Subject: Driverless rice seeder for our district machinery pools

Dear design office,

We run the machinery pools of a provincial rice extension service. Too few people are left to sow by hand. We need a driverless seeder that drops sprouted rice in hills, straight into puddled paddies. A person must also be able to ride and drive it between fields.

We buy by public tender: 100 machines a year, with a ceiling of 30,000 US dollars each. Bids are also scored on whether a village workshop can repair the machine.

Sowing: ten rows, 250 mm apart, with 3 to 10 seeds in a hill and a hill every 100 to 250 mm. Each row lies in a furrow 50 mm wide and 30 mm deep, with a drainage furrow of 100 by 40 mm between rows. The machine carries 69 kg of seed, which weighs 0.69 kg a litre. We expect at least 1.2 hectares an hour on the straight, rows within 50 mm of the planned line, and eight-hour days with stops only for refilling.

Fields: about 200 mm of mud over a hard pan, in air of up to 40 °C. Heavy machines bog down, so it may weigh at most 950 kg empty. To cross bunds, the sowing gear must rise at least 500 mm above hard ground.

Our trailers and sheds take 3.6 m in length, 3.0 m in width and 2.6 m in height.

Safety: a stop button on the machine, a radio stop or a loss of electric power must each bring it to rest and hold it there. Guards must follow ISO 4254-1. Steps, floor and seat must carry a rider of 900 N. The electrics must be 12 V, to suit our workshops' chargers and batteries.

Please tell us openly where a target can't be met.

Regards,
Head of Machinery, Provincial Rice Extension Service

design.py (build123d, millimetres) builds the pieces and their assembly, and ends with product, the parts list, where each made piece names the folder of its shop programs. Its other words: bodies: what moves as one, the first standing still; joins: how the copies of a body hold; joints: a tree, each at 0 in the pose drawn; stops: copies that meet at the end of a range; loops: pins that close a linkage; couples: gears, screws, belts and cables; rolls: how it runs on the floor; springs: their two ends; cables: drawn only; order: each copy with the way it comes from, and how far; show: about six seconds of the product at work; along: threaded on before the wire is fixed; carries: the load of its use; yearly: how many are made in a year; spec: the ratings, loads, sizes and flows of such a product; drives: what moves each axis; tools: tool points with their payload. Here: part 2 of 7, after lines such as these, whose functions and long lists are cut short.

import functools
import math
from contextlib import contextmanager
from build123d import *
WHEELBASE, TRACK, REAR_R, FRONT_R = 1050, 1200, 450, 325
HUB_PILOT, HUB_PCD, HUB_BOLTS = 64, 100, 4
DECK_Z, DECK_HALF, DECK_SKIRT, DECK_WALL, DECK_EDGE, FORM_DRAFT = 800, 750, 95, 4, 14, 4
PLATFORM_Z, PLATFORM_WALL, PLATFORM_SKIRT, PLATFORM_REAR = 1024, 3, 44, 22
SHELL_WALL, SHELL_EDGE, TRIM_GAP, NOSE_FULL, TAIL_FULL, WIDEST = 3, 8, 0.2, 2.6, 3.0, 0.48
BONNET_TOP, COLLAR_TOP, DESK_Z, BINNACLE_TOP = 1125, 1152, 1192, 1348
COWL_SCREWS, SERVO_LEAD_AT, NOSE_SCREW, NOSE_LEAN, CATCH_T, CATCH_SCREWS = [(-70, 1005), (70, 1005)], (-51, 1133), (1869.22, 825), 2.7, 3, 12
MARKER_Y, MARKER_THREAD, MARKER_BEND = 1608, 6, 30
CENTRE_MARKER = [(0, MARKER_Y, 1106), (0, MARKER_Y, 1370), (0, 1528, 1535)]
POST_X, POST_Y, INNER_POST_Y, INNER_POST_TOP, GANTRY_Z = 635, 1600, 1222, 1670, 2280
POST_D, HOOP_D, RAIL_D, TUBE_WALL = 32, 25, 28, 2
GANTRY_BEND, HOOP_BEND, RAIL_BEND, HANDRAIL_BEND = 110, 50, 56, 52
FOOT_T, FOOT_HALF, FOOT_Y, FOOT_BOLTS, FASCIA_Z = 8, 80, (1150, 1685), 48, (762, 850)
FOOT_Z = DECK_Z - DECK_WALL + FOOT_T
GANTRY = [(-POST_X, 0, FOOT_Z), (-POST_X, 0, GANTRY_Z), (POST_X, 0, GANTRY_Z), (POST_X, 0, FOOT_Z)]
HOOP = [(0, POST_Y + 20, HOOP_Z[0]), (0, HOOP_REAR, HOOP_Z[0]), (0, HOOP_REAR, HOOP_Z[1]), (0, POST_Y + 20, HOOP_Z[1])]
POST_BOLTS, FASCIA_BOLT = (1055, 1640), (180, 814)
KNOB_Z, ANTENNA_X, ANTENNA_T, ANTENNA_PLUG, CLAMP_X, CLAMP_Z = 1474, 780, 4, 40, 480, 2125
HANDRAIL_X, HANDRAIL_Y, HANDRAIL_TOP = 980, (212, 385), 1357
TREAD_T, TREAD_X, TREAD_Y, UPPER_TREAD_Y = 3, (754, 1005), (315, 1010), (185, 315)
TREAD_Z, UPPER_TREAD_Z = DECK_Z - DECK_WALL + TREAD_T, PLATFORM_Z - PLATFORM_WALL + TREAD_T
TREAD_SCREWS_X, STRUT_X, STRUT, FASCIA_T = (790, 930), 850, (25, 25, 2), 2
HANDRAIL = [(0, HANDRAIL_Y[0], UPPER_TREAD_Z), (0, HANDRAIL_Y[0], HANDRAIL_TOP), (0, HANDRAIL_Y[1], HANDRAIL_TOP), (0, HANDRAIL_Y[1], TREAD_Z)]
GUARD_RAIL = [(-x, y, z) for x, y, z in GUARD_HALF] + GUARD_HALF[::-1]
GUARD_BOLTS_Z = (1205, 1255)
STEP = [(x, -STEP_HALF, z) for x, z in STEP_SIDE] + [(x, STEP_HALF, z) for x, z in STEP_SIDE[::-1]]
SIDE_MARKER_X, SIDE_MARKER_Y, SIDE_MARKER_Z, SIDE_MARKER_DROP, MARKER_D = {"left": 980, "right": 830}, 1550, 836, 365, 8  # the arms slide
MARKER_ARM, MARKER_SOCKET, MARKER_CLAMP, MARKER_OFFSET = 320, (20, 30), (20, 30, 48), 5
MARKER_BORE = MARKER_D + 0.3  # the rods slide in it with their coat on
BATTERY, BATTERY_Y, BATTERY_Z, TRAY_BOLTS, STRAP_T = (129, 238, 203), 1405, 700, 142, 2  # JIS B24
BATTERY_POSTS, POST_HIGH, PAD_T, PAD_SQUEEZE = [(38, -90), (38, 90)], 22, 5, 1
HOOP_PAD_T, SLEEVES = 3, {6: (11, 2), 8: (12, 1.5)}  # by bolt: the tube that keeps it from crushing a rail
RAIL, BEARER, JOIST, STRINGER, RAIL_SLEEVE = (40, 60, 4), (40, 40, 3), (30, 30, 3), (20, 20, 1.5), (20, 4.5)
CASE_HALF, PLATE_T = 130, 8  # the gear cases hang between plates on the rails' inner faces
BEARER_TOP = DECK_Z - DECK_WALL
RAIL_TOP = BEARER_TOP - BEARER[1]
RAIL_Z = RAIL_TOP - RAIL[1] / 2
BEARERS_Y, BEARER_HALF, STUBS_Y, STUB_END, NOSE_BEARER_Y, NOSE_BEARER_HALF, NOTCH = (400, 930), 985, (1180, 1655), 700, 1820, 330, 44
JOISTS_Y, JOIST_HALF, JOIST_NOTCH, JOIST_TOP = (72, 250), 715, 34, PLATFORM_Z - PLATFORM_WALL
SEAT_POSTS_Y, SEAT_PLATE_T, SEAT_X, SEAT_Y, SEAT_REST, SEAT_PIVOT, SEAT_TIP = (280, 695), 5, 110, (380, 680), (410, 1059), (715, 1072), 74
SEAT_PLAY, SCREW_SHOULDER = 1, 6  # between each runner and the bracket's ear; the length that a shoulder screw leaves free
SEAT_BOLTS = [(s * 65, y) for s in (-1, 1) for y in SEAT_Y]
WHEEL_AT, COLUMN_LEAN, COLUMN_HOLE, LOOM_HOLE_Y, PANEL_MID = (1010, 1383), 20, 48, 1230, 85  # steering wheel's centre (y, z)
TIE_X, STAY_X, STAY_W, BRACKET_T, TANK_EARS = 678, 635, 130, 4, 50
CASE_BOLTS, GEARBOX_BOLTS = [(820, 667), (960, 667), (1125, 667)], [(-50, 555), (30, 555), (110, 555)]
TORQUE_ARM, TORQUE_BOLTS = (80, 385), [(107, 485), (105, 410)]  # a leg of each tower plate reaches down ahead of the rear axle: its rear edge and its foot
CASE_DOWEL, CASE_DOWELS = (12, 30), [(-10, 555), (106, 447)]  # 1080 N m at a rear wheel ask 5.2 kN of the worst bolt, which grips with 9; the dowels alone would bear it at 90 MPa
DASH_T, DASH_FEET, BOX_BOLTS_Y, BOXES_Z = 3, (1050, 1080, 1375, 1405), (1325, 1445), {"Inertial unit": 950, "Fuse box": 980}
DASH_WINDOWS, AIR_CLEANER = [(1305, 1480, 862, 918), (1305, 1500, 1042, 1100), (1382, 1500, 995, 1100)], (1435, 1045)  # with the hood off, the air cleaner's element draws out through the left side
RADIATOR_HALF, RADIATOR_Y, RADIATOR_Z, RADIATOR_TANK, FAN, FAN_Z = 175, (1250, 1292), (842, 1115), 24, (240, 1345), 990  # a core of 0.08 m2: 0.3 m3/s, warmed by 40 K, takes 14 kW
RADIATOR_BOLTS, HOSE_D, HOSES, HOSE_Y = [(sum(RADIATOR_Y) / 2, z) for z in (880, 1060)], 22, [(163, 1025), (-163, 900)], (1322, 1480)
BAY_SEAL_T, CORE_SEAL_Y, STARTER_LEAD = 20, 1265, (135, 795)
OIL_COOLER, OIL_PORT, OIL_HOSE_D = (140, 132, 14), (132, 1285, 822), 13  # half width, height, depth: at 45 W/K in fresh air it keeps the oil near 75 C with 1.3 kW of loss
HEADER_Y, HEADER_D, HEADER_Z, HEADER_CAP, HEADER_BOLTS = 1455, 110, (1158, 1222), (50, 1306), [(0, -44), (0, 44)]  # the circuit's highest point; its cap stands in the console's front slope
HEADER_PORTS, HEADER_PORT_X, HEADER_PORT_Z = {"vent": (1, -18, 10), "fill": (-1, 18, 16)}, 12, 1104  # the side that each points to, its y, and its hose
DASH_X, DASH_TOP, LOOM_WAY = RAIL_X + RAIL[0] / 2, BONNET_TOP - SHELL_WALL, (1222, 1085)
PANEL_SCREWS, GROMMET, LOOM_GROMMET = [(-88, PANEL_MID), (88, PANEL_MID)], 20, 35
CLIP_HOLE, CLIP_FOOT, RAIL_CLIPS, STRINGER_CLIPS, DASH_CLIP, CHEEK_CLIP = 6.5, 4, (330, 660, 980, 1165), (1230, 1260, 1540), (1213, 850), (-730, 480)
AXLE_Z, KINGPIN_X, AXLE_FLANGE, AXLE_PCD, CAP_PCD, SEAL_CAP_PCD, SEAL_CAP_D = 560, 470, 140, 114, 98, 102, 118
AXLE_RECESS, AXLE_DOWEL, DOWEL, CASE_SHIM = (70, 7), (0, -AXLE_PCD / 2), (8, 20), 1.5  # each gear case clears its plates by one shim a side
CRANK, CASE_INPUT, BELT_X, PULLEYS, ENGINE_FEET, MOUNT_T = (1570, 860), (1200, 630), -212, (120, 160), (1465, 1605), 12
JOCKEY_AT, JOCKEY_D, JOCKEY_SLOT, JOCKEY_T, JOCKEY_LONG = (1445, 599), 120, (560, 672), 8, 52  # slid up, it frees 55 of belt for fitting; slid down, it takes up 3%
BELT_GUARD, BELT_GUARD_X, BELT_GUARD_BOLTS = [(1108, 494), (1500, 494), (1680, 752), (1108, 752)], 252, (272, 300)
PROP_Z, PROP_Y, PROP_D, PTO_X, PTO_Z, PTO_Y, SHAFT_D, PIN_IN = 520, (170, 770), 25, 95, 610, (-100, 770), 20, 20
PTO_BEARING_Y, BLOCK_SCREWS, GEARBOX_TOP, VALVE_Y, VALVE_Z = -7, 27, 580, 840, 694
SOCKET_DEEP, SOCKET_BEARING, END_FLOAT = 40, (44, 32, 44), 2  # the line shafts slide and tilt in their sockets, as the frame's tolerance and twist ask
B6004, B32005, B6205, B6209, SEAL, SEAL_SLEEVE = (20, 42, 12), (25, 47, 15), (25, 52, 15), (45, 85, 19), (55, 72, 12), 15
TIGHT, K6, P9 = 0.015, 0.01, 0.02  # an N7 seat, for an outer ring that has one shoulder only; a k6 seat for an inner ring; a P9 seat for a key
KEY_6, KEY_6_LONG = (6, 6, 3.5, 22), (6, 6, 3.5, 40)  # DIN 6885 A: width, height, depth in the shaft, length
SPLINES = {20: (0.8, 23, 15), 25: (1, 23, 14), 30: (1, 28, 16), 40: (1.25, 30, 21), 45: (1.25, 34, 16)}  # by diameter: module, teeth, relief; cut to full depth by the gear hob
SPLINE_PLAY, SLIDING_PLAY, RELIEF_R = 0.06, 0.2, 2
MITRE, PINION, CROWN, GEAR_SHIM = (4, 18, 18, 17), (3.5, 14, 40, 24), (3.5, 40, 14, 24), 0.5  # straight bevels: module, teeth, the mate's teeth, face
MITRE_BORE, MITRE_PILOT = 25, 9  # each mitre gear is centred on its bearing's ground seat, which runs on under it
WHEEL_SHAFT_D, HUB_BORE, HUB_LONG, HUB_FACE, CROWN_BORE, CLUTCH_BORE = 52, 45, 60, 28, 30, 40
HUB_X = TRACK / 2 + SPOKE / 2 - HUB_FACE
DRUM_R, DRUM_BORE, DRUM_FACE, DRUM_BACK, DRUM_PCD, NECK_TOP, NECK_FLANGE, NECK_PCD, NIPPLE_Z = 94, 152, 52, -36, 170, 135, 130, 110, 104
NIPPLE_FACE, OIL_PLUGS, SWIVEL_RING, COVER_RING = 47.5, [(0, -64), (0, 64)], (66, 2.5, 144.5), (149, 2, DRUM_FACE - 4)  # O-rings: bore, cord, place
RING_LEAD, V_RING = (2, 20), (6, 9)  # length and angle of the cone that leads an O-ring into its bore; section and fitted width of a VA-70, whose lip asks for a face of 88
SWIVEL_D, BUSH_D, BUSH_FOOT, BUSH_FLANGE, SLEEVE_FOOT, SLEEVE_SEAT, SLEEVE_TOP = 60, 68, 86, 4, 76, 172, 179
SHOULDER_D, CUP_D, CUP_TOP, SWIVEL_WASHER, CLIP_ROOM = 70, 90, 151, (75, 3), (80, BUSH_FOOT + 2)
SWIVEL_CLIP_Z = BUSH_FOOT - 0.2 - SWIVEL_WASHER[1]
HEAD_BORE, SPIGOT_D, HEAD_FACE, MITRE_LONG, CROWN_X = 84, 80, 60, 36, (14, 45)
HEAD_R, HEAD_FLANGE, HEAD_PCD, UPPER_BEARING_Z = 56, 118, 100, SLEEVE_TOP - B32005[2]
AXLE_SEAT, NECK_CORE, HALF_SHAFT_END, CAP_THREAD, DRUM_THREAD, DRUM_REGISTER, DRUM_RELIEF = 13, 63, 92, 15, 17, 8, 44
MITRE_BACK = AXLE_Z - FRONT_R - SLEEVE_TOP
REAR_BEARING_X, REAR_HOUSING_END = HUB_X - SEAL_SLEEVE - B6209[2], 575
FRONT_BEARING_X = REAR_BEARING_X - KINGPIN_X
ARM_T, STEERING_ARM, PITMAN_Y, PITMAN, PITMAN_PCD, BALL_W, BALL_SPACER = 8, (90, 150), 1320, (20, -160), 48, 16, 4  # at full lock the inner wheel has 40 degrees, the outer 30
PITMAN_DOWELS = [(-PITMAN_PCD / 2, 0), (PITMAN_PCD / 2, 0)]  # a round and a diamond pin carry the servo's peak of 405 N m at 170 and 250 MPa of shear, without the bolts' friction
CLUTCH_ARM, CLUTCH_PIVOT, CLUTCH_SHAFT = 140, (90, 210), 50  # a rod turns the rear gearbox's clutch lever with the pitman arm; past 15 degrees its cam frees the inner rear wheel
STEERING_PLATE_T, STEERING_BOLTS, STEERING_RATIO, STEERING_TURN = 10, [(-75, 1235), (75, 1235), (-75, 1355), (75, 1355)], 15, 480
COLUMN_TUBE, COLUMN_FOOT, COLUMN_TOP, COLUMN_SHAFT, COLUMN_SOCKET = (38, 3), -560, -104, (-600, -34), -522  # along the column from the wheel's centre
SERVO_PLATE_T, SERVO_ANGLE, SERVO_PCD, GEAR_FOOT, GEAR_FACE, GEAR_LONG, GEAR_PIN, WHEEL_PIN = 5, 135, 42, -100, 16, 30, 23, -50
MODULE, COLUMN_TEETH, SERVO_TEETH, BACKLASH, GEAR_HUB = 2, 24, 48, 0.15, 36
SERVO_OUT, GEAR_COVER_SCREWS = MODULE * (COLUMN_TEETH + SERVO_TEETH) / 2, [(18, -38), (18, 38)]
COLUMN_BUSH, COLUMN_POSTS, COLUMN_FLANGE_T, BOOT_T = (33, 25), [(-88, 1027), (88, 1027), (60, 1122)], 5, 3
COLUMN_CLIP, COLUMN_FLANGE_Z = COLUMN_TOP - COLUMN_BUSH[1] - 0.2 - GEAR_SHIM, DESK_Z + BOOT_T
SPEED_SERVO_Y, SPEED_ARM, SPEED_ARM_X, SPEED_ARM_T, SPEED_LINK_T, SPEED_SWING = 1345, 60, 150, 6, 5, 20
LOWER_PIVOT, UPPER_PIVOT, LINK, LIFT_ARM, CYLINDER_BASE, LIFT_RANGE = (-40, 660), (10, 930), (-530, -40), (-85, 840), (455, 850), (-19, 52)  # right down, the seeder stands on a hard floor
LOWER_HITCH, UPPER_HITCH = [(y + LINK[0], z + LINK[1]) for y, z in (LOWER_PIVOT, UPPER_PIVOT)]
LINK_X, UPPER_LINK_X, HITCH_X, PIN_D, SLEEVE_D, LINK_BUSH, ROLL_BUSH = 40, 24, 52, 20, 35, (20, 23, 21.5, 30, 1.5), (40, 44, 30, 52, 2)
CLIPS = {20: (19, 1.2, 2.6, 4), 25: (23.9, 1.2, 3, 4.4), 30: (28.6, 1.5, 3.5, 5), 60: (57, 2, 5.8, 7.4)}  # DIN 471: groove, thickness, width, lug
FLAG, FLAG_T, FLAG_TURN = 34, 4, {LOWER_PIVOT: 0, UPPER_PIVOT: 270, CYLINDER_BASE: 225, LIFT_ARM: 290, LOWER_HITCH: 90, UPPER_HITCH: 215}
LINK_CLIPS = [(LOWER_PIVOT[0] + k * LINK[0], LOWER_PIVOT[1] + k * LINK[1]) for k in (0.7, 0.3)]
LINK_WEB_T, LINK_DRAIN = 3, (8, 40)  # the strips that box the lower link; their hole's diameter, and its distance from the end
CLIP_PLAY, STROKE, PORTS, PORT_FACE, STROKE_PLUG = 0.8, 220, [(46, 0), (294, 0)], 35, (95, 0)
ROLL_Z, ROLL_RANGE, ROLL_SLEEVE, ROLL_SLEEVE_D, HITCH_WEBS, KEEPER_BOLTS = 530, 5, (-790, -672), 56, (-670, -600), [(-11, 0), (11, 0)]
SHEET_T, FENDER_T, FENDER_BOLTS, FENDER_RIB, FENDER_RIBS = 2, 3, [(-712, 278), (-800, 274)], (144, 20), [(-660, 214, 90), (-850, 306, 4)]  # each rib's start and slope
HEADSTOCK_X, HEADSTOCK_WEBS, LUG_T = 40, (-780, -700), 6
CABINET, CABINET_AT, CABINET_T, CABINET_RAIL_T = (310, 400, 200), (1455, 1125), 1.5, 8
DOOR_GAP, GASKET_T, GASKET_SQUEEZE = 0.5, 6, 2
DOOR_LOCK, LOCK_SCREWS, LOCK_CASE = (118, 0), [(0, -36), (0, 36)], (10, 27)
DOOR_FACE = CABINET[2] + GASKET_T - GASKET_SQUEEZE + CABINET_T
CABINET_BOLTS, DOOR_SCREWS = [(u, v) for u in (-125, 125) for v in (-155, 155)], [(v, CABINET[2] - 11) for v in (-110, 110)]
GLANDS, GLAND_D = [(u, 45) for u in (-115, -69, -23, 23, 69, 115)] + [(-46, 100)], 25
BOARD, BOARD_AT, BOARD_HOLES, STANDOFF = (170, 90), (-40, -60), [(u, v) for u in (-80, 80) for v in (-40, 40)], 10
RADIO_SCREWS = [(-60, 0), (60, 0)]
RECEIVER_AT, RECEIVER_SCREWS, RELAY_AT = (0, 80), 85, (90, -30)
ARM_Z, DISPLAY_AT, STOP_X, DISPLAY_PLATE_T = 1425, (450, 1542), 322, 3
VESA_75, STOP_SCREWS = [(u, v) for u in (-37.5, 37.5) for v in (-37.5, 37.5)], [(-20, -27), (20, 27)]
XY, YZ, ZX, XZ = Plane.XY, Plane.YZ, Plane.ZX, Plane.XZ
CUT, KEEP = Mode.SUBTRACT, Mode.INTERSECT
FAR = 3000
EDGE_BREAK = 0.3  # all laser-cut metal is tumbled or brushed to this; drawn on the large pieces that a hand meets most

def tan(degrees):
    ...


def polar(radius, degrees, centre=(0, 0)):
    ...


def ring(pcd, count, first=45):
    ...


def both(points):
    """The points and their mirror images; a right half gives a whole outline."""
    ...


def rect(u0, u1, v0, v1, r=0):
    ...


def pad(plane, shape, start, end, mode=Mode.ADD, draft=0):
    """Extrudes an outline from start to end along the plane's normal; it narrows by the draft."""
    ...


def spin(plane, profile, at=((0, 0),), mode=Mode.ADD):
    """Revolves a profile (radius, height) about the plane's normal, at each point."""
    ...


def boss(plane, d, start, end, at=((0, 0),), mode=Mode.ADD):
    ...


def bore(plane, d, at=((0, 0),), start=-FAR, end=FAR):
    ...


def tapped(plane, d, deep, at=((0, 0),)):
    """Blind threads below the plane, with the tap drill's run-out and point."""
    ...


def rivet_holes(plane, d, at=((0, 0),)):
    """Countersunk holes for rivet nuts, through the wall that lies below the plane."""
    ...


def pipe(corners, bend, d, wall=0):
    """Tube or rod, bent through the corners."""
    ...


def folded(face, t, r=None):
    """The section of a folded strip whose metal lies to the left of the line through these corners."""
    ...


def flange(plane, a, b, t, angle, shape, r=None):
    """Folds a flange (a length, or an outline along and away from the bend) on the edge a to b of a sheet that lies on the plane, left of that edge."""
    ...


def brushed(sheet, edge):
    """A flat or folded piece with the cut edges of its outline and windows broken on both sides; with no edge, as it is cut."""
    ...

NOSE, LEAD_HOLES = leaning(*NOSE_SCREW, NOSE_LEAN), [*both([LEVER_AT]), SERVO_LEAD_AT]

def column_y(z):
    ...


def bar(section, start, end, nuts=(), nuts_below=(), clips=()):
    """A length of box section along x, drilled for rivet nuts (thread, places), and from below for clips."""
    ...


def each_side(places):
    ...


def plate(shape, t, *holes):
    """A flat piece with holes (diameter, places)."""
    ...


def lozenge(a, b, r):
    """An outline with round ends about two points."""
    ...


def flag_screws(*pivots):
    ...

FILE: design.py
def make_tower_plate(edge=EDGE_BREAK):
    top, (y, z) = JOIST_TOP - JOIST[1], TORQUE_ARM
    shape = [(-78, 530, 10), (y, 530, 30), (y, z, 12), (y + 50, z, 12), (160, 577, 100), (220, 690, 20), (220, RAIL_TOP - 8, 5), (55, RAIL_TOP - 8, 20), (95, top), (55, top), (50, 965, 5), (-20, 965, 25), (-78, 670, 30)]
    return brushed(plate(shape, PLATE_T, (13, GEARBOX_BOLTS + TORQUE_BOLTS), (CASE_DOWEL[0], CASE_DOWELS), (PIN_D + 0.25, [LOWER_PIVOT, UPPER_PIVOT]), (6, flag_screws(LOWER_PIVOT, UPPER_PIVOT))), edge)


def make_case_hanger():
    return plate(rect(790, 1152, 640, RAIL_TOP - 8, 10), PLATE_T, (13, CASE_BOLTS))


def make_steering_plate():
    return plate(rect(-170, 170, 1210, 1385, 6), STEERING_PLATE_T, (10, STEERING_BOLTS), (74, [(0, PITMAN_Y)]))


def make_speed_servo_plate():
    return plate(rect(-38, 38, -38, RAIL_TOP - 8 - CASE_INPUT[1], 10), PLATE_T, (24, [(0, 0)]), (5.5, ring(SERVO_PCD, 4)))


def make_jockey_plate():
    y = JOCKEY_AT[0]
    with BuildPart() as hanger:
        pad(XY, rect(y - 20, y + 20, JOCKEY_SLOT[0] - 20, RAIL_TOP - 10, 8), 0, JOCKEY_T)
        pad(XY, lozenge(*[(y, z) for z in JOCKEY_SLOT], 5.5), 0, JOCKEY_T, CUT)
    return hanger.part


def make_belt_guard():
    """Shuts in belts and pulleys below the deck, from the left, the front, the rear and below; it drains at its corners."""
    heel, toe, front, rear = [Vector(corner) for corner in BELT_GUARD]
    with BuildPart() as guard:
        pad(XY, BELT_GUARD, 0, SHEET_T)
        for a, b, angle, long in ((heel, toe, 90, 110), (toe, front, 90, 66), (front, rear, -90, 58), (rear, heel, 90, 58)):
            gap = (b - a).normalized() * 2
            flange(XY, a + gap, b - gap, SHEET_T, angle, long)
        bore(XZ, 9, [(y, BELT_GUARD_X + SHEET_T - x) for y in STUBS_Y for x in BELT_GUARD_BOLTS])
    return guard.part


def make_cylinder_lug():
    y, z = CYLINDER_BASE
    return plate([(BEARERS_Y[0] - 17, BEARER_TOP), (BEARERS_Y[0] + 22, BEARER_TOP), (y + 30, z - 28, 25), (y + 30, z + 30, 28), (y - 24, z + 30, 28)], PLATE_T, (SLEEVE_D + 0.2, [CYLINDER_BASE]), (6, flag_screws(CYLINDER_BASE)))


def make_dash_side():
    top = DASH_TOP - DASH_T
    with BuildPart() as side:
        pad(XY, [(1035, 708, 6), (1095, 708, 6), (1095, 815, 20), (1360, 815, 20), (1360, 708, 6), (1420, 708, 6), (1420, 815, 20), (1520, 850, 10), (1520, top), (1035, top)], 0, DASH_T)
        for window in DASH_WINDOWS:
            pad(XY, rect(*window, 15), 0, DASH_T, CUT)
        bore(XY, 9, [(y, RAIL_Z) for y in DASH_FEET])
        bore(XY, 6.6, [(y, z) for y in BOX_BOLTS_Y for z in BOXES_Z.values()] + RADIATOR_BOLTS)
        bore(XY, LOOM_GROMMET, [LOOM_WAY])
        bore(XY, CLIP_HOLE, [DASH_CLIP])
    return side.part


def make_dash_plate():
    with BuildPart() as top:
        pad(XY, both([(95, 985, 20), (DASH_X + 8, 1030, 6), (DASH_X + 8, 1525, 6), (50, 1625, 20)]), 0, DASH_T)
        bore(XY, GROMMET, [*LEAD_HOLES, (0, LOOM_HOLE_Y)])
        bore(XY, COLUMN_HOLE, [(0, column_y(DASH_TOP))])
        bore(XY, MARKER_THREAD, [(0, MARKER_Y)])
        bore(XY, 6.6, moved(HEADER_BOLTS, (0, HEADER_Y)))
        bore(XY, 28, [(0, HEADER_Y + y) for _, y, _ in HEADER_PORTS.values()])
        rivet_holes(XY.offset(DASH_T), 6, COWL_SCREWS)
    return top.part


def make_bay_seal():
    """Shuts the gap between dash side and bonnet. The fan draws air through the four grilles and the front of the engine well, over the engine, and blows it through the core and down under the deck."""
    inside = DASH_X + DASH_T
    return plate([(inside, DECK_Z + 1), (284, DECK_Z + 1), (274, 960), (266, 1030), (256, 1085), (242, DASH_TOP - 3, 6), (inside + 6, DASH_TOP - 3), (inside, DASH_TOP - 6)], BAY_SEAL_T)


def make_core_seal():
    """Shuts the gap under the radiator beside the steering gearbox, so that no hot air finds its way back to the fan."""
    foot, top = RAIL_TOP + STEERING_PLATE_T, RADIATOR_Z[0] + 1
    return plate([(91, foot), (DASH_X, foot), (DASH_X, top), (59, top), (59, foot + 45), (91, foot + 45)], BAY_SEAL_T, (OIL_HOSE_D + 2, [OIL_PORT[::2], STARTER_LEAD]))


CATCH_FACE = NOSE.offset(-SHELL_WALL - 0.35)


def make_hood_catch():
    _, y, z = CATCH_FACE.origin
    with BuildPart() as catch:
        pad(YZ, folded([(NOSE_BEARER_Y - 14, DECK_Z), (y + (z - DECK_Z) * tan(NOSE_LEAN), DECK_Z), polar(11, 90 + NOSE_LEAN, (y, z))], CATCH_T), -22, 22)
        bore(XY, 6.6, both([(CATCH_SCREWS, NOSE_BEARER_Y)]))
        rivet_holes(CATCH_FACE, 6)
    return catch.part


def dash_post(top):
    with BuildPart() as post:
        boss(XY, 14, 0, top - DASH_TOP)
        tapped(XY.offset(top - DASH_TOP), 6, 18)
    return post.part


def make_console_post():
    return dash_post(DESK_Z - SHELL_WALL)


def make_column_post():
    return dash_post(COLUMN_FLANGE_Z)


def make_seat_bracket():
    """The seat tips forward on its ears, off the fuel filler, and rests in its notches."""
    half, (y0, z0), (y1, z1), low = SEAT_X + SEAT_PLAY + BRACKET_T, SEAT_REST, SEAT_PIVOT, PLATFORM_Z + 24
    rear, front = SEAT_Y[0] - 20, y1 + 12
    with BuildPart() as bracket:
        pad(XZ, folded([(-half, z1 + 12), (-half, PLATFORM_Z), (half, PLATFORM_Z), (half, z1 + 12)], BRACKET_T), -front, -rear)
        pad(YZ, [(rear, PLATFORM_Z), (front, PLATFORM_Z), (front, z1 + 12, 11), (y1 - 12, z1 + 12, 11), (y1 - 24, low, 10), (y0 + 150, low, 10), (y0 + 110, z0 + 15, 10), (rear, z0 + 15, 5)], -half, half, KEEP)
        pad(YZ, lozenge((y0, z0 + 1), (y0, z0 + 30), 5), -half, half, CUT)
        pad(XY, rect(-45, 45, SEAT_Y[0] + 30, SEAT_Y[1] - 30, 30), 0, FAR, CUT)
        bore(XY, 9, SEAT_BOLTS)
        bore(YZ, 8.3, [SEAT_PIVOT])
    return bracket.part


# ======================================================================== axles

def stepped(*steps, edge=0.5):
    """One side of a turned piece: start, then diameter and end of each step; outer corners are chamfered."""
    points, z = [], steps[0]
    sizes = [None, *steps[1::2], None]
    for before, d, after, end in zip(sizes, sizes[1:], sizes[2:], steps[2::2]):
        broken = [other is None or (d - other) * edge > 2 * edge * edge for other in (before, after)]
        points += [(d / 2 - edge, z), (d / 2, z + abs(edge))] if broken[0] else [(d / 2, z)]
        points += [(d / 2, end - abs(edge)), (d / 2 - edge, end)] if broken[1] else [(d / 2, end)]
        z = end
    return points


def turn(outside, inside=None, plane=XY):
    spin(plane, stepped(*outside) + (stepped(*inside, edge=-0.5)[::-1] if inside else [(0, outside[-1]), (0, outside[0])]))


def keyseat(d, key, z):
    half = (key[0] - P9) / 2
    pad(YZ, rect(-half, half, z - key[3] / 2, z + key[3] / 2, half), d / 2 - key[2], d, CUT)


def keyway(d, key, start=-FAR):
    pad(XY, rect(0, d / 2 + key[1] - key[2] + 0.3, -key[0] / 2, key[0] / 2), start, FAR, CUT)


def tooth_half(module, teeth, r, backlash):
    """Half the angle that an involute tooth of 20 degrees takes at this radius."""
    pitch = module * teeth / 2
    involute = lambda at: math.tan(a := math.acos(min(pitch * math.cos(math.radians(20)) / at, 1))) - a
    return math.degrees((math.pi * module / 2 - backlash) / (2 * pitch) + involute(pitch) - involute(r))


def spline_root(d):
    return d / 2 - 2.25 * SPLINES[d][0]


def spline_bore(d):
    return round(d - 3.6 * SPLINES[d][0], 1)


@functools.cache
def spline_section(d, thinner, over=0):
    module, teeth, _ = SPLINES[d]
    flank = [spline_root(d), module * teeth / 2, d / 2 + over]
    point = lambda r, a, s: polar(r, a + s * tooth_half(module, teeth, r, thinner))
    with BuildSketch() as section:
        with BuildLine():
            for a in (360 * k / teeth for k in range(teeth)):
                for s in (-1, 1):
                    ThreePointArc(*[point(r, a, s) for r in flank])
                Line(point(flank[-1], a, -1), point(flank[-1], a, 1))
                Line(point(flank[0], a, 1), point(flank[0], a + 360 / teeth, -1))
        make_face()
    return section.sketch.face()


def relief(d, end, back):
    """The round-cornered neck in which the hob runs out: its diameter, and from where to where it lies."""
    return 2 * spline_root(d) - 0.2, *sorted((back, back + math.copysign(SPLINES[d][2], end - back)))


def toothed_span(d, end, back):
    return sorted((end, back + math.copysign(SPLINES[d][2] - RELIEF_R, end - back)))


def spline(d, end, back):
    """Involute splines from a shaft's end to a relief that stops at back."""
    neck, low, high = relief(d, end, back)
    spin(XY, rect(neck / 2, d, low, high, RELIEF_R), mode=CUT)
    pad(XY, Face(Wire.make_circle(d), [spline_section(d, SPLINE_PLAY, 0.1).outer_wire()]), *toothed_span(d, end, back), CUT)


def splined_bore(d, start, end, play=0):
    pad(XY, spline_section(d, -play, 0.2), start, end, CUT)
    bore(XY, spline_bore(d), start=start, end=end)


def lead_in(d, z, way=-1):
    """Chamfers the teeth at the mouth of a splined bore."""
    spin(XY, [(0, z), (d / 2 + 0.5, z), (spline_root(d), z + way * 1.5), (0, z + way * 1.5)], mode=CUT)


def clip_groove(d, z):
    """For a circlip that lies from z upward."""
    spin(XY, rect(CLIPS[d][0] / 2, d, z - 0.05, z + CLIPS[d][1] + 0.05), mode=CUT)


def ring_groove(inside, cord, z):
    """For an O-ring that is squeezed by a fifth to a quarter."""
    half = round(0.68 * cord, 1)
    spin(XY, rect(inside / 2, inside / 2 + cord, z - half, z + half), mode=CUT)


def ring_lead(plane, d):
    """The cone at the mouth of a bore that lies below the plane."""
    long, angle = RING_LEAD
    spin(plane, [(0, 0), (d / 2 + long * tan(angle), 0), (d / 2, -long), (0, -long)], mode=CUT)


def facing(origin, normal, x_dir=None):
    return Plane(origin, x_dir or ((0, 1, 0) if normal[0] else (1, 0, 0)), normal)


AXLE_ROOT, HEAD_FOOT = CASE_HALF - KINGPIN_X, SLEEVE_SEAT + FRONT_R - AXLE_Z
FRONT_HOUSING = [(AXLE_FLANGE / 2, AXLE_ROOT), (AXLE_FLANGE / 2, AXLE_ROOT + 15, 2), (41, AXLE_ROOT + 17, 4), (35, -100, 30), (HEAD_R, -66, 15), (HEAD_R, HEAD_FACE)]
FRONT_HOUSING_CORE = [(30, AXLE_ROOT), (26, -104, 10), (22, -88, 10), (22, -MITRE_BACK)]
HEAD_BOSS = [(HEAD_FLANGE / 2, HEAD_FOOT), (HEAD_FLANGE / 2, -36, 6), (30, -20)]
REAR_LONG = REAR_HOUSING_END - CASE_HALF
REAR_HOUSING = [(AXLE_FLANGE / 2, 0), (AXLE_FLANGE / 2, 15, 2), (42, 17, 4), (38, REAR_LONG - 66, 30), (SEAL_CAP_D / 2, REAR_LONG - 36, 15), (SEAL_CAP_D / 2, REAR_LONG)]
REAR_HOUSING_CORE = [(32, 0), (29, REAR_LONG - 55, 10), (38, REAR_LONG - 38, 10), (38, REAR_LONG)]
FLANGE_BACK = rect(47, AXLE_FLANGE, AXLE_SEAT, AXLE_SEAT + 8)  # faced for the screws' heads
DRUM = [(36, -68, 4), (37, -55, 3), (DRUM_R, -45, 10), (DRUM_R, DRUM_FACE)]
DRUM_CORE = [(DRUM_BORE / 2 - 2, DRUM_BACK, 6), (DRUM_BORE / 2 - 2, DRUM_FACE)]
NECK = [(49, 45), (49, NECK_TOP - 22, 1), (NECK_FLANGE / 2, NECK_TOP - 21, 2), (NECK_FLANGE / 2, NECK_TOP)]
NECK_ROOM = [(NECK_CORE / 2, 40), (CLIP_ROOM[0] / 2, 56), (CLIP_ROOM[0] / 2, CLIP_ROOM[1], 1), (NECK_CORE / 2, CLIP_ROOM[1]), (NECK_CORE / 2, NECK_TOP)]


def solid(side):
    """Closes one side of a round body along its axis."""
    return [(0, side[0][1]), *side, (0, side[-1][1])]


def axle_flange(face):
    """Centred on the gear case's spigot, and clocked by a dowel."""
    bore(face, AXLE_RECESS[0], start=0, end=AXLE_RECESS[1])
    bore(face, 13, ring(AXLE_PCD, 4), 0, 20)
    bore(face, DOWEL[0] + 0.1, [AXLE_DOWEL], 0, 20)
    spin(face, FLANGE_BACK, mode=CUT)


def make_front_axle_housing():
    with BuildPart() as housing:
        spin(YZ, solid(FRONT_HOUSING))
        spin(XY, solid(HEAD_BOSS))
        spin(YZ, solid(FRONT_HOUSING_CORE), mode=CUT)
        bore(YZ, HEAD_BORE, start=-MITRE_BACK, end=HEAD_FACE)
        bore(YZ, B6205[1], start=-MITRE_BACK - B6205[2], end=0)
        bore(XY, SPIGOT_D, start=HEAD_FOOT, end=0)
        axle_flange(YZ.offset(AXLE_ROOT))
        tapped(YZ.offset(HEAD_FACE), 6, CAP_THREAD, ring(CAP_PCD, 4))
        tapped(facing((0, 0, HEAD_FOOT), (0, 0, -1)), 8, CAP_THREAD, ring(HEAD_PCD, 4))
    return housing.part


def make_rear_axle_housing():
    with BuildPart() as housing:
        spin(YZ, solid(REAR_HOUSING))
        spin(YZ, solid(REAR_HOUSING_CORE), mode=CUT)
        bore(YZ, B6209[1], start=REAR_BEARING_X - CASE_HALF)
        axle_flange(YZ)
        tapped(YZ.offset(REAR_LONG), 6, CAP_THREAD, ring(SEAL_CAP_PCD, 4))
    return housing.part


def make_knuckle():
    with BuildPart() as case:
        spin(YZ, solid(DRUM))
        spin(XY, solid(NECK))
        spin(YZ, solid(DRUM_CORE), mode=CUT)
        bore(YZ, DRUM_BORE, start=DRUM_FACE - DRUM_REGISTER, end=DRUM_FACE)
        ring_lead(YZ.offset(DRUM_FACE), DRUM_BORE)
        bore(YZ, B6205[1], start=DRUM_BACK - B6205[2], end=0)
        bore(YZ, DRUM_RELIEF, start=DRUM_BACK - B6205[2] - 3, end=0)
        spin(XY, solid(NECK_ROOM), mode=CUT)
        bore(XY, BUSH_D, start=BUSH_FOOT)
        tapped(YZ.offset(DRUM_FACE), 8, DRUM_THREAD, ring(DRUM_PCD, 6, 0))
        tapped(XY.offset(NECK_TOP), 8, CAP_THREAD, ring(NECK_PCD, 4))
        pad(XY, rect(-DRUM_R, -NIPPLE_FACE, -20, 20), NIPPLE_Z - 8, NIPPLE_Z + 8, CUT)  # seat for the grease nipple
        bore(YZ, 6, [(0, NIPPLE_Z)], end=0)
    return case.part


def make_knuckle_cover():
    nose, seat = HUB_X - KINGPIN_X - 1.5, FRONT_BEARING_X + B6209[2]
    with BuildPart() as cover:
        turn((DRUM_FACE - 7.5, DRUM_BORE - 0.1, DRUM_FACE, 2 * DRUM_R, DRUM_FACE + 10, 102, nose), (DRUM_FACE - 7.5, B6209[1] + 2, FRONT_BEARING_X - 1, B6209[1] - TIGHT, seat, SEAL[1], nose))
        ring_groove(*COVER_RING)
        bore(XY, 9, ring(DRUM_PCD, 6, 0))
        bore(XY, 8, OIL_PLUGS)
    return cover.part


def make_head_cap():
    with BuildPart() as cap:
        boss(XY, 2 * HEAD_R, 0, 3)
        bore(XY, 6.6, ring(CAP_PCD, 4))
    return cap.part


def make_seal_cap():
    with BuildPart() as cap:
        foot = REAR_BEARING_X + B6209[2] - REAR_HOUSING_END
        turn((foot, B6209[1] - 0.1, 0, SEAL_CAP_D, 8), (foot, SEAL[1], 8))
        bore(XY, 6.6, ring(SEAL_CAP_PCD, 4))
    return cap.part


def make_kingpin_sleeve():
    """Its shoulder stands in the bush's greased cup, under both seals; a circlip at its foot keeps the knuckle on."""
    with BuildPart() as sleeve:
        turn((SLEEVE_FOOT, SWIVEL_D - 0.15, NECK_TOP + BUSH_FLANGE, SHOULDER_D - 0.15, CUP_TOP + V_RING[1], SHOULDER_D + 2 * V_RING[0], SLEEVE_SEAT - 10, HEAD_FLANGE, SLEEVE_SEAT, SPIGOT_D - 0.06, SLEEVE_TOP),
             (SLEEVE_FOOT, B32005[1] - TIGHT, SLEEVE_FOOT + B32005[2], 40, UPPER_BEARING_Z, B32005[1], SLEEVE_TOP))
        spin(XY, rect(SWIVEL_D / 2 - 1, SWIVEL_D, NIPPLE_Z - 2, NIPPLE_Z + 2), mode=CUT)  # leads the grease round
        clip_groove(SWIVEL_D, SWIVEL_CLIP_Z - CLIPS[SWIVEL_D][1])
        ring_groove(*SWIVEL_RING)
        bore(XY, 9, ring(HEAD_PCD, 4))
    return sleeve.part


def make_swivel_bush():  # its bore closes by 0.07 as it is pressed in; the V-ring's lip runs on the cup's rim
    with BuildPart() as bush:
        turn((BUSH_FOOT, BUSH_D + 0.09, NECK_TOP, CUP_D, CUP_TOP), (BUSH_FOOT, SWIVEL_D, NECK_TOP + BUSH_FLANGE, SHOULDER_D, CUP_TOP))
        ring_lead(XY.offset(CUP_TOP), SHOULDER_D)
        bore(YZ, 5, [(0, NIPPLE_Z)], end=0)
    return bush.part

MITRE_X, FRONT_HUB_X = KINGPIN_X - MITRE_BACK, HUB_X - KINGPIN_X
# The splines' flanks bear under 60 MPa with 450 N m at a front wheel and 1080 N m at a rear one
HALF_SHAFT_SPLINES = [(MITRE_BORE, HALF_SHAFT_END, CASE_HALF), (MITRE_BORE, MITRE_X + MITRE_LONG + 3.5, MITRE_X + MITRE_PILOT)]
FRONT_SHAFT_SPLINES = [(CROWN_BORE, DRUM_BACK, CROWN_X[1] - GEAR_SHIM), (HUB_BORE, FRONT_HUB_X + HUB_LONG - 1, FRONT_HUB_X)]
REAR_SHAFT_SPLINES = [(CLUTCH_BORE, CASE_HALF - HUB_LONG, CASE_HALF), (HUB_BORE, HUB_X + HUB_LONG - 1, HUB_X)]
PROPELLER_SPLINES = [(PROP_D, y + s * END_FLOAT, y + s * (SOCKET_DEEP + 4)) for y, s in zip(PROP_Y, (1, -1))]
TAKE_OFF_SPLINES = [(SHAFT_D, PTO_Y[1] - END_FLOAT, PTO_Y[1] - SOCKET_DEEP - 4)]
COLUMN_KEYS = [(SHAFT_D, KEY_6, COLUMN_SHAFT[0] + 18)]


def splined_shaft(blank, splines, hub_bolt=False):
    with BuildPart() as shaft:
        add(blank)
        for teeth in splines:
            spline(*teeth)
        if hub_bolt:
            tapped(XY.offset(splines[-1][1]), 12, 24)
    return shaft.part


def half_shaft_blank():
    """z runs outward from the machine's middle."""
    with BuildPart() as shaft:
        turn((HALF_SHAFT_END, MITRE_BORE, CASE_HALF + 10, 30, MITRE_X - B6205[2], MITRE_BORE + K6, MITRE_X + MITRE_PILOT + 5, MITRE_BORE, HALF_SHAFT_SPLINES[-1][1]))
        clip_groove(MITRE_BORE, MITRE_X + MITRE_LONG)
    return shaft.part


def make_half_shaft():
    return splined_shaft(half_shaft_blank(), HALF_SHAFT_SPLINES)


def hub_end(bearing_x):
    """The hub's bolt clamps hub, seal sleeve and inner ring against a shoulder; the shaft keeps its diameter from there to the end."""
    hub = bearing_x + B6209[2] + SEAL_SLEEVE
    return WHEEL_SHAFT_D, bearing_x, B6209[0] + K6, hub + 5, HUB_BORE, hub + HUB_LONG - 1


def front_shaft_blank():
    with BuildPart() as shaft:
        turn((DRUM_BACK - B6205[2], B6205[0] + K6, DRUM_BACK, CROWN_BORE, CROWN_X[1], CROWN_BORE + 6, CROWN_X[1] + 8, *hub_end(FRONT_BEARING_X)))
        clip_groove(CROWN_BORE, CROWN_X[0] - CLIPS[CROWN_BORE][1])
    return shaft.part


def make_front_wheel_shaft():
    return splined_shaft(front_shaft_blank(), FRONT_SHAFT_SPLINES, hub_bolt=True)


def rear_shaft_blank():
    with BuildPart() as shaft:
        turn((CASE_HALF - HUB_LONG, CLUTCH_BORE, CASE_HALF, *hub_end(REAR_BEARING_X)))
    return shaft.part


def make_rear_wheel_shaft():
    return splined_shaft(rear_shaft_blank(), REAR_SHAFT_SPLINES, hub_bolt=True)


def hub_blank():
    with BuildPart() as hub:
        turn((0, HUB_PILOT, HUB_FACE - 14, 128, HUB_FACE, HUB_PILOT, HUB_LONG))
        bore(XY, spline_bore(HUB_BORE))
        lead_in(HUB_BORE, 0, 1)
        lead_in(HUB_BORE, HUB_LONG)
    return hub.part


def make_wheel_hub():
    with BuildPart() as hub:
        add(hub_blank())
        splined_bore(HUB_BORE, 0, HUB_LONG)
        bore(XY, 12, ring(HUB_PCD, HUB_BOLTS))
    return hub.part


def make_hub_washer():
    with BuildPart() as washer:
        boss(XY, HUB_PILOT - 4, 0, PLATE_T)
        bore(XY, 13)
    return washer.part


def propeller_shaft_blank():
    with BuildPart() as shaft:
        turn((PROP_Y[0] + END_FLOAT, PROP_D, PROP_Y[1] - END_FLOAT))
    return shaft.part


def make_propeller_shaft():
    return splined_shaft(propeller_shaft_blank(), PROPELLER_SPLINES)


def take_off_shaft_blank():
    with BuildPart() as shaft:
        turn((PTO_Y[0], SHAFT_D, PTO_BEARING_Y, SHAFT_D + 3, PTO_Y[1] - SOCKET_DEEP - 5, SHAFT_D, PTO_Y[1] - END_FLOAT))
        clip_groove(SHAFT_D, PTO_BEARING_Y - B6004[2] - CLIPS[SHAFT_D][1])
    return shaft.part


def make_take_off_shaft():
    with BuildPart() as shaft:
        add(splined_shaft(take_off_shaft_blank(), TAKE_OFF_SPLINES))
        bore(YZ, 6, [(0, PTO_Y[0] + PIN_IN)])
    return shaft.part


def make_bearing_block():
    with BuildPart() as block:
        pad(XY, rect(-34, 34, GEARBOX_TOP - PTO_Z, 28), -6, B6004[2])
        bore(XY, B6004[1] - TIGHT, start=0)
        bore(XY, 34)
        bore(XZ, 6.6, [(x, 3) for x in each_side([BLOCK_SCREWS])])
    return block.part


# ======================================================================== steering and speed control

BALLS = (PITMAN[0], PITMAN_Y + PITMAN[1]), (KINGPIN_X + STEERING_ARM[0], WHEELBASE + STEERING_ARM[1])
CLUTCH_BALLS = (CLUTCH_ARM, PITMAN_Y), (CLUTCH_PIVOT[0] + CLUTCH_ARM, CLUTCH_PIVOT[1])


def make_steering_arm():
    long, splay = math.hypot(*STEERING_ARM), math.degrees(math.atan2(*STEERING_ARM))
    return plate(Rot(0, 0, -splay) * wrap(NECK_FLANGE / 2 + 4, 16, long), ARM_T, (CUP_D + 1, [(0, 0)]), (9, ring(NECK_PCD, 4)), (12.2, [STEERING_ARM]))


def make_pitman_arm():  # its side arm works the side clutches
    tail = [(PITMAN[0] + 20, PITMAN[1] - 18, 16), (PITMAN[0] + 20, PITMAN[1] + 18, 16), (24, -80, 60)]
    shape = [*tail, (36, -22, 12), (CLUTCH_ARM + 18, -18, 16), (CLUTCH_ARM + 18, 18, 16), (45, 22, 30), (24, 38, 20), (-38, 38, 28), (-38, -10, 40), *both(tail)[len(tail):]]
    return plate(shape, ARM_T, (9, ring(PITMAN_PCD, 4)), (DOWEL[0], PITMAN_DOWELS), (12.2, [*both([PITMAN]), (CLUTCH_ARM, 0)]))


def link_rod(balls):  # M12 at both ends
    with BuildPart() as rod:
        boss(XY, ROD_END_FEMALE_TH, ROD_END_FEMALE_H - 18, round(math.dist(*balls)) - ROD_END_FEMALE_H + 18)
    return rod.part


def make_tie_rod():
    return link_rod(BALLS)


def make_clutch_rod():
    return link_rod(CLUTCH_BALLS)


def make_column_tube():
    d, wall = COLUMN_TUBE
    with BuildPart() as tube:
        turn((COLUMN_FOOT, d, COLUMN_TOP), (COLUMN_FOOT, d - 2 * wall, COLUMN_TOP - COLUMN_BUSH[1] - 1, COLUMN_BUSH[0], COLUMN_TOP))
    return tube.part


def make_column_flange():
    """Screwed to the dash frame's posts: it takes the servo's reaction and the rider's pull."""
    y = column_y(COLUMN_FLANGE_Z + COLUMN_FLANGE_T / 2)
    with BuildPart() as collar:
        pad(XY, [(-100, 1014, 10), (100, 1014, 10), (100, 1045, 20), (70, 1135, 12), (20, 1135, 20), (-30, 1102, 20), (-100, 1042, 12)], 0, COLUMN_FLANGE_T)
        pad(XY, lozenge((0, y - 2), (0, y + 2), COLUMN_TUBE[0] / 2 + 0.15), 0, COLUMN_FLANGE_T, CUT)
        bore(XY, 7, COLUMN_POSTS)
    return collar.part


def make_column_shaft():
    with BuildPart() as shaft:
        turn((COLUMN_SHAFT[0], SHAFT_D, COLUMN_SHAFT[1]))
        keyseat(*COLUMN_KEYS[0])
        clip_groove(SHAFT_D, COLUMN_CLIP - CLIPS[SHAFT_D][1])  # under the bush, against a pull on the wheel
        bore(YZ, 6, [(0, GEAR_FOOT + GEAR_PIN), (0, WHEEL_PIN)])
    return shaft.part


def make_column_bush():
    with BuildPart() as bush:
        turn((-COLUMN_BUSH[1], COLUMN_BUSH[0] + 0.09, 0, COLUMN_TUBE[0], 3.7), (-COLUMN_BUSH[1], SHAFT_D + 0.15, 3.7))
    return bush.part


def gear_case(grow):
    return rect(-34 - grow, SERVO_OUT + 53 + grow, -53 - grow, 53 + grow, 50 + grow)


def make_servo_plate():
    return plate(gear_case(2), SERVO_PLATE_T, (COLUMN_TUBE[0] + 0.2, [(0, 0)]), (24, [(SERVO_OUT, 0)]), (5.5, [(SERVO_OUT + u, v) for u, v in ring(SERVO_PCD, 4)]), (4.5, GEAR_COVER_SCREWS))


def make_gear_cover():
    high = GEAR_FOOT + GEAR_LONG + 2 - COLUMN_TOP
    with BuildPart() as cover:
        pad(XY, gear_case(2), 0, high + 2)
        fillet(cover.edges().group_by(Axis.Z)[-1], 4)
        pad(XY, gear_case(0), 0, high, CUT)
        boss(XY, 10, 0, high, GEAR_COVER_SCREWS)
        bore(XY, 3.4, GEAR_COVER_SCREWS, end=16)
        bore(XY, SHAFT_D + 2)
    return cover.part


def spur_gear(teeth):
    """Involute teeth of 20 degrees, one of them on +x, with a cross-pinned hub."""
    pitch = MODULE * teeth / 2
    base, root, tip = pitch * math.cos(math.radians(20)), pitch - 1.25 * MODULE, pitch + MODULE
    half = lambda r: tooth_half(MODULE, teeth, r, BACKLASH)
    flank = [max(base, root), pitch, tip]
    with BuildPart() as gear:
        with BuildSketch():
            with BuildLine():
                for a in (360 * k / teeth for k in range(teeth)):
                    for s in (-1, 1):
                        ThreePointArc(*[polar(r, a + s * half(r)) for r in flank])
                        if base > root:
                            Line(polar(root, a + s * half(root)), polar(base, a + s * half(base)))
                    ThreePointArc(*[polar(tip, a + s * half(tip)) for s in (-1, 0, 1)])
                    ThreePointArc(polar(root, a + half(root)), polar(root, a + 180 / teeth), polar(root, a + 360 / teeth - half(root)))
            make_face()
        extrude(amount=GEAR_FACE)
        boss(XY, GEAR_HUB, GEAR_FACE, GEAR_LONG)
        bore(XY, SHAFT_D)
        bore(YZ, 6, [(0, GEAR_PIN)])
    return gear.part


def make_column_gear():
    return spur_gear(COLUMN_TEETH)


def make_servo_gear():
    return spur_gear(SERVO_TEETH)


def make_column_boot():
    shift = (0, -column_y(DESK_Z + BOOT_T / 2))
    return plate(both([(112, -72, 24), (112, 66, 60)]), BOOT_T, (COLUMN_HOLE - 4, [(0, 0)]), (12, moved([SERVO_LEAD_AT], shift)), (15, moved(COLUMN_POSTS, shift)))


def make_speed_arm():
    with BuildPart() as arm:
        pad(XY, lozenge((0, 0), (0, -SPEED_ARM), 14), 0, SPEED_ARM_T)
        pad(XY, rect(-5.05, 5.05, -5.05, 5.05), 0, SPEED_ARM_T, CUT)
        bore(XY, 6, [(0, -SPEED_ARM)])
    return arm.part


def make_speed_link():
    ends = [(CASE_INPUT[0], 0), (SPEED_SERVO_Y, 0)]
    return plate(lozenge(*ends, 10), SPEED_LINK_T, (8.2, ends))


# ======================================================================== gantry, rails and steps

def make_gantry():
    with BuildPart() as gantry:
        pipe(GANTRY, GANTRY_BEND, POST_D, TUBE_WALL)
        bore(YZ, SLEEVES[6][0] + 0.2, [(0, z) for z in (*POST_BOLTS, CLAMP_Z)])
        bore(XY, SLEEVES[6][0] + 0.2, both([(CLAMP_X, 0)]))
    return gantry.part


def make_inner_post():
    with BuildPart() as post:
        boss(XY, POST_D, FOOT_Z, INNER_POST_TOP)
        bore(XY, POST_D - 2 * TUBE_WALL)
        bore(YZ, SLEEVES[8][0] + 0.2, [(0, KNOB_Z)])
        bore(YZ, SLEEVES[6][0] + 0.2, [(0, POST_BOLTS[0])])
    return post.part


def make_hoop_rail():
    with BuildPart() as hoop:
        pipe(HOOP, HOOP_BEND, HOOP_D, TUBE_WALL)
    return hoop.part


def make_hoop_pad():  # gives the crossing tubes a seam each
    return plate(rect(-15, 15, -15, 15, 4), HOOP_PAD_T)


def tube_sleeve(bolt, long):
    d, wall = SLEEVES[bolt]
    with BuildPart() as sleeve:
        boss(XY, d, -long / 2, long / 2)
        bore(XY, d - 2 * wall)
    return sleeve.part


def make_gantry_sleeve():
    return tube_sleeve(6, POST_D)


def make_knob_sleeve():
    return tube_sleeve(8, POST_D)


def make_handrail_sleeve():
    return tube_sleeve(6, RAIL_D)


def make_gantry_foot():
    with BuildPart() as foot:
        pad(XY, rect(-FOOT_HALF, FOOT_HALF, *FOOT_Y, 5), 0, FOOT_T)
        pad(XY, rect(-BATTERY[0] / 2 - 0.25, BATTERY[0] / 2 + 0.25, BATTERY_Y - BATTERY[1] / 2 - 7, BATTERY_Y + BATTERY[1] / 2 + 7, 4), 0, FOOT_T, CUT)
        bore(XY, 9, both([(FOOT_BOLTS, y) for y in STUBS_Y]))
        bore(XY, 8, [(0, BATTERY_Y + y) for y in each_side([TRAY_BOLTS])])
    return foot.part


def make_foot_fascia(edge=EDGE_BREAK):
    half, middle = (FOOT_Y[1] - FOOT_Y[0]) / 2, sum(FOOT_Y) / 2
    with BuildPart() as fascia:
        pad(XY, folded([(-40, half), (0, half), (0, -half), (-40, -half)], FASCIA_T), *FASCIA_Z)
        bore(YZ, 8.5, [(y, SIDE_MARKER_Z) for y in each_side([SIDE_MARKER_Y - middle])])
        bore(YZ, 6.6, both([FASCIA_BOLT]))
    return brushed(fascia.part, edge)


def hat(inside, rise, t, wide):
    """A strap round the battery, with a foot at each end."""
    half, end = inside / 2 + (t if rise < 0 else 0), TRAY_BOLTS + 13
    with BuildPart() as strap:
        pad(YZ, folded([(-end, 0), (-half, 0), (-half, rise), (half, rise), (half, 0), (end, 0)], t), -wide / 2, wide / 2)
        bore(XY, 9, [(0, y) for y in each_side([TRAY_BOLTS])])
    return strap.part


def make_battery_tray():
    return hat(BATTERY[1] + 4, BATTERY_Z - STRAP_T - FOOT_Z, STRAP_T, 76)


def make_battery_strap():
    return hat(BATTERY[1] + 4, BATTERY_Z + BATTERY[2] + PAD_T - PAD_SQUEEZE - FOOT_Z - STRAP_T, STRAP_T, 30)


def make_battery_pad():
    return plate(rect(-15, 15, -60, 60, 3), PAD_T)


def round_bar(d, long, inside=0):
    with BuildPart() as rod:
        boss(XY, d, 0, long)
        if inside:
            bore(XY, inside)
    return rod.part


def make_marker_arm():
    return round_bar(MARKER_D, MARKER_ARM)


def make_marker_socket():
    d, long = MARKER_SOCKET
    with BuildPart() as bush:
        boss(XY, d, -long, 0)
        bore(XY, MARKER_BORE)
        bore(YZ, 5, [(0, -long / 2)], 0)
    return bush.part


def make_marker_rod():
    return round_bar(MARKER_D, SIDE_MARKER_DROP + 35)


def make_marker_clamp():
    wide, deep, high = MARKER_CLAMP
    with BuildPart() as clamp:
        Box(wide, deep, high)
        bore(YZ, MARKER_BORE, [(MARKER_OFFSET, 0)])
        bore(XY, MARKER_BORE, [(0, -MARKER_OFFSET)])
        bore(XZ, 5, end=-MARKER_OFFSET)
        bore(XZ, 5, [(0, high / 4)], MARKER_OFFSET)
    return clamp.part


def make_centre_marker():  # M6 at its foot
    with BuildPart() as rod:
        pipe(CENTRE_MARKER, MARKER_BEND, MARKER_THREAD)
    return rod.part


def make_marker_tip():
    with BuildPart() as tip:
        spin(XY, [(0, -90), (8, -90), (11, -70, 10), (10, 62, 8), (0, 62)])
        bore(XY, MARKER_THREAD + 0.2, end=0)
    return tip.part


def tread(span, deep, screws_y, extra=()):
    """A step plate, folded down on its three free edges."""
    half, (x0, x1), r = (span[1] - span[0]) / 2 - 2 * TREAD_T, (TREAD_X[0], TREAD_X[1] - 2 * TREAD_T), 3
    with BuildPart() as step:
        pad(XY, rect(x0, x1 - r, -half, half), -TREAD_T, 0)
        pad(XY, rect(x0, x1, r - half, half - r), -TREAD_T, 0)  # relieved where two bends meet
        for a, b in (((x0, -half), (x1 - r, -half)), ((x1, r - half), (x1, half - r)), ((x1 - r, half), (x0, half))):
            flange(XY.offset(-TREAD_T), a, b, TREAD_T, -90, deep - 2 * TREAD_T)
        bore(XY, 6.6, [(x, y) for x in TREAD_SCREWS_X for y in screws_y])
        for y in extra:  # mud slots
            pad(XY, lozenge((835, y), (935, y), 8), -TREAD_T, 0, CUT)
    return step.part


def make_side_tread(edge=EDGE_BREAK):
    return brushed(tread(TREAD_Y, 42, each_side([y - sum(TREAD_Y) / 2 for y in BEARERS_Y]), range(-200, 201, 50)), edge)


def make_upper_tread():
    return tread(UPPER_TREAD_Y, 34, [0])


def make_tread_strut():
    return bar(STRUT, TREAD_Z, UPPER_TREAD_Z - 2 * TREAD_T)


def make_handrail():
    with BuildPart() as rail:
        pipe(HANDRAIL, HANDRAIL_BEND, RAIL_D, TUBE_WALL)
        bore(XZ, SLEEVES[6][0] + 0.2, [(0, z) for z in GUARD_BOLTS_Z], -HANDRAIL_Y[0] - RAIL_D)
    return rail.part


def make_guard_rail():
    with BuildPart() as rail:
        pipe(GUARD_RAIL, RAIL_BEND, RAIL_D, TUBE_WALL)
        bore(XZ, SLEEVES[6][0] + 0.2, both([(HANDRAIL_X, z) for z in GUARD_BOLTS_Z]))
    return rail.part


def make_hanging_step():
    with BuildPart() as step:
        pipe(STEP, HOOP_BEND, HOOP_D, TUBE_WALL)
    return step.part


def make_antenna_plate():
    return plate(rect(CLAMP_X - 18, ANTENNA_X + 24, -24, 24, 10), ANTENNA_T, (6.6, [(CLAMP_X, 0)]), (16.5, [(ANTENNA_X, 0)]))  # for a 5/8-11 UNC bolt


def make_antenna_leg():
    return plate(rect(-20, 20, CLAMP_Z - 28, GANTRY_Z + POST_D / 2), ANTENNA_T, (6.6, [(0, CLAMP_Z)]))


# ======================================================================== driving kit

def make_cabinet_rail():
    return plate(rect(INNER_POST_Y - 12, POST_Y + 12, -15, 15, 3), CABINET_RAIL_T, (8, [(CABINET_AT[0] + u, 0) for u, _ in CABINET_BOLTS[::2]]),
                 (6, moved(RADIO_SCREWS, (CABINET_AT[0], 0))))


def tray(wide, high, deep):
    """Its sides meet corner to corner; the four seams and their bend reliefs are welded tight before it is coated."""
    corners, lap = [p[:2] for p in rect(2 * CABINET_T - wide / 2, wide / 2 - 2 * CABINET_T, 2 * CABINET_T - high / 2, high / 2 - 2 * CABINET_T)], CABINET_T - 0.2
    pad(XY, corners, 0, CABINET_T)
    for a, b in zip(corners, corners[1:] + corners[:1]):
        flange(XY, a, b, CABINET_T, 90, [(0, 0), (math.dist(a, b), 0), *rect(-lap, math.dist(a, b) + lap, lap, deep - 2 * CABINET_T)[1:], (-lap, lap)])


def moved(points, by):
    return [(u + by[0], v + by[1]) for u, v in points]


CABINET_STUDS = moved(both([(RECEIVER_SCREWS, 0)]), RECEIVER_AT) + [RELAY_AT]


def make_cabinet():
    with BuildPart() as box:
        tray(*CABINET)
        bore(XY, 9, CABINET_BOLTS)
        bore(XY, 4.2, moved(BOARD_HOLES, BOARD_AT))
        bore(XY, 4, CABINET_STUDS)
        bore(YZ, 6, DOOR_SCREWS)
        bore(XZ, GLAND_D + 0.4, GLANDS, 0)
    return box.part


def make_cabinet_door():  # screwed on instead of hinged
    with BuildPart() as door:
        tray(*[size + 2 * (CABINET_T + DOOR_GAP) for size in CABINET[:2]], 24)
        bore(YZ, 4.5, [(v, DOOR_FACE - z) for v, z in DOOR_SCREWS])
        pad(XY, moved(both([(LOCK_CASE[0], -LOCK_CASE[1]), LOCK_CASE]), DOOR_LOCK), 0, CABINET_T, CUT)
        bore(XY, 4.5, moved(LOCK_SCREWS, DOOR_LOCK))
    return door.part


def make_door_gasket():
    u, v = CABINET[0] / 2, CABINET[1] / 2
    with BuildPart() as gasket:
        pad(XY, rect(-u, u, -v, v), 0, GASKET_T)
        pad(XY, rect(12 - u, u - 12, 12 - v, v - 12, 5), 0, GASKET_T, CUT)
    return gasket.part


def make_control_board():
    return plate(rect(-BOARD[0] / 2, BOARD[0] / 2, -BOARD[1] / 2, BOARD[1] / 2), 1.6, (3.2, BOARD_HOLES))


def make_display_arm():
    return bar(STRUT, STOP_X + 45, POST_X + POST_D / 2)


def make_display_plate():
    x, z = DISPLAY_AT
    shape = [(STOP_X - 36, ARM_Z - 36, 5), (x + 50, ARM_Z - 36, 5), (x + 50, z + 50, 8), (x - 50, z + 50, 8), (x - 50, ARM_Z + 36, 8), (STOP_X - 36, ARM_Z + 36, 5)]
    return plate(shape, DISPLAY_PLATE_T, (4.5, moved(VESA_75, DISPLAY_AT) + moved(STOP_SCREWS, (STOP_X, ARM_Z))))


# ======================================================================== lift and hitch

def make_lower_link(edge=EDGE_BREAK):
    (y0, z0), (y1, z1), (y2, z2) = LOWER_PIVOT, LOWER_HITCH, LIFT_ARM
    with BuildPart() as link:
        pad(XY, [(y0 + 37, z0 - 27, 28), (y2 + 22, z2 + 42, 28), (y1 - 29, z1 + 19, 28), (y1 - 29, z1 - 31, 28)], 0, PLATE_T)
        pad(XY, [(y0 - 34, z0 + 22, 12), (y2 - 20, z2 - 12, 12), (y1 + 85, z1 + 32, 6)], 0, PLATE_T, CUT)
        bore(XY, SLEEVE_D + 0.2, [LOWER_PIVOT, LOWER_HITCH, LIFT_ARM])
        bore(XY, 6, flag_screws(LIFT_ARM))
        bore(XY, CLIP_HOLE, LINK_CLIPS)
    return brushed(link.part, edge)


def make_link_web(edge=EDGE_BREAK):
    """One lies over and one under the lower link's sleeves. Welded along both plates, and to the sleeves between the bush seats, they make a box that carries the seeder's roll and side loads."""
    (d, back), half = LINK_DRAIN, round(math.hypot(*LINK) / 2)
    return brushed(plate(rect(-half, half, -LINK_X, LINK_X), LINK_WEB_T, (d, [(half - back, 0)])), edge)


def make_upper_link(edge=EDGE_BREAK):
    long = math.hypot(*LINK)
    with BuildPart() as link:
        pad(XY, rect(0, long, -14, 14), 0, LUG_T)
        boss(XY, 54, 0, LUG_T, [(0, 0), (long, 0)])
        bore(XY, SLEEVE_D + 0.2, [(0, 0), (long, 0)])
    return brushed(link.part, edge)


def bushed_sleeve(d, half, bush):
    seat = bush[2] - bush[4] + 1
    with BuildPart() as sleeve:
        turn((-half, d, half), (-half, bush[1], seat - half, bush[1] - 2, half - seat, bush[1], half))
    return sleeve.part


def make_long_sleeve():
    return bushed_sleeve(SLEEVE_D, CASE_HALF - 2, LINK_BUSH)


def make_short_sleeve():
    return bushed_sleeve(SLEEVE_D, HITCH_X - 2, LINK_BUSH)


def make_roll_sleeve():
    return bushed_sleeve(ROLL_SLEEVE_D, (ROLL_SLEEVE[1] - ROLL_SLEEVE[0]) / 2, ROLL_BUSH)


def make_cylinder_boss():
    with BuildPart() as tube:
        turn((13, SLEEVE_D, LINK_X + PLATE_T), (13, PIN_D + 0.25, LINK_X + PLATE_T))
    return tube.part


def pivot_pin(half):
    with BuildPart() as pin:
        turn((-half - FLAG_T - 5, PIN_D, half + 6))
        clip_groove(PIN_D, half + CLIP_PLAY)
    return pin.part


def make_pin_flag():
    return plate(lozenge((0, 0), (FLAG - 6, 0), 17), FLAG_T, (PIN_D + 0.2, [(0, 0)]), (6.6, [(FLAG, 0)]))


def make_cylinder_pin():
    return pivot_pin(LINK_X + PLATE_T)


def make_long_pin():
    return pivot_pin(CASE_HALF + PLATE_T)


def make_short_pin():
    return pivot_pin(HITCH_X + PLATE_T)
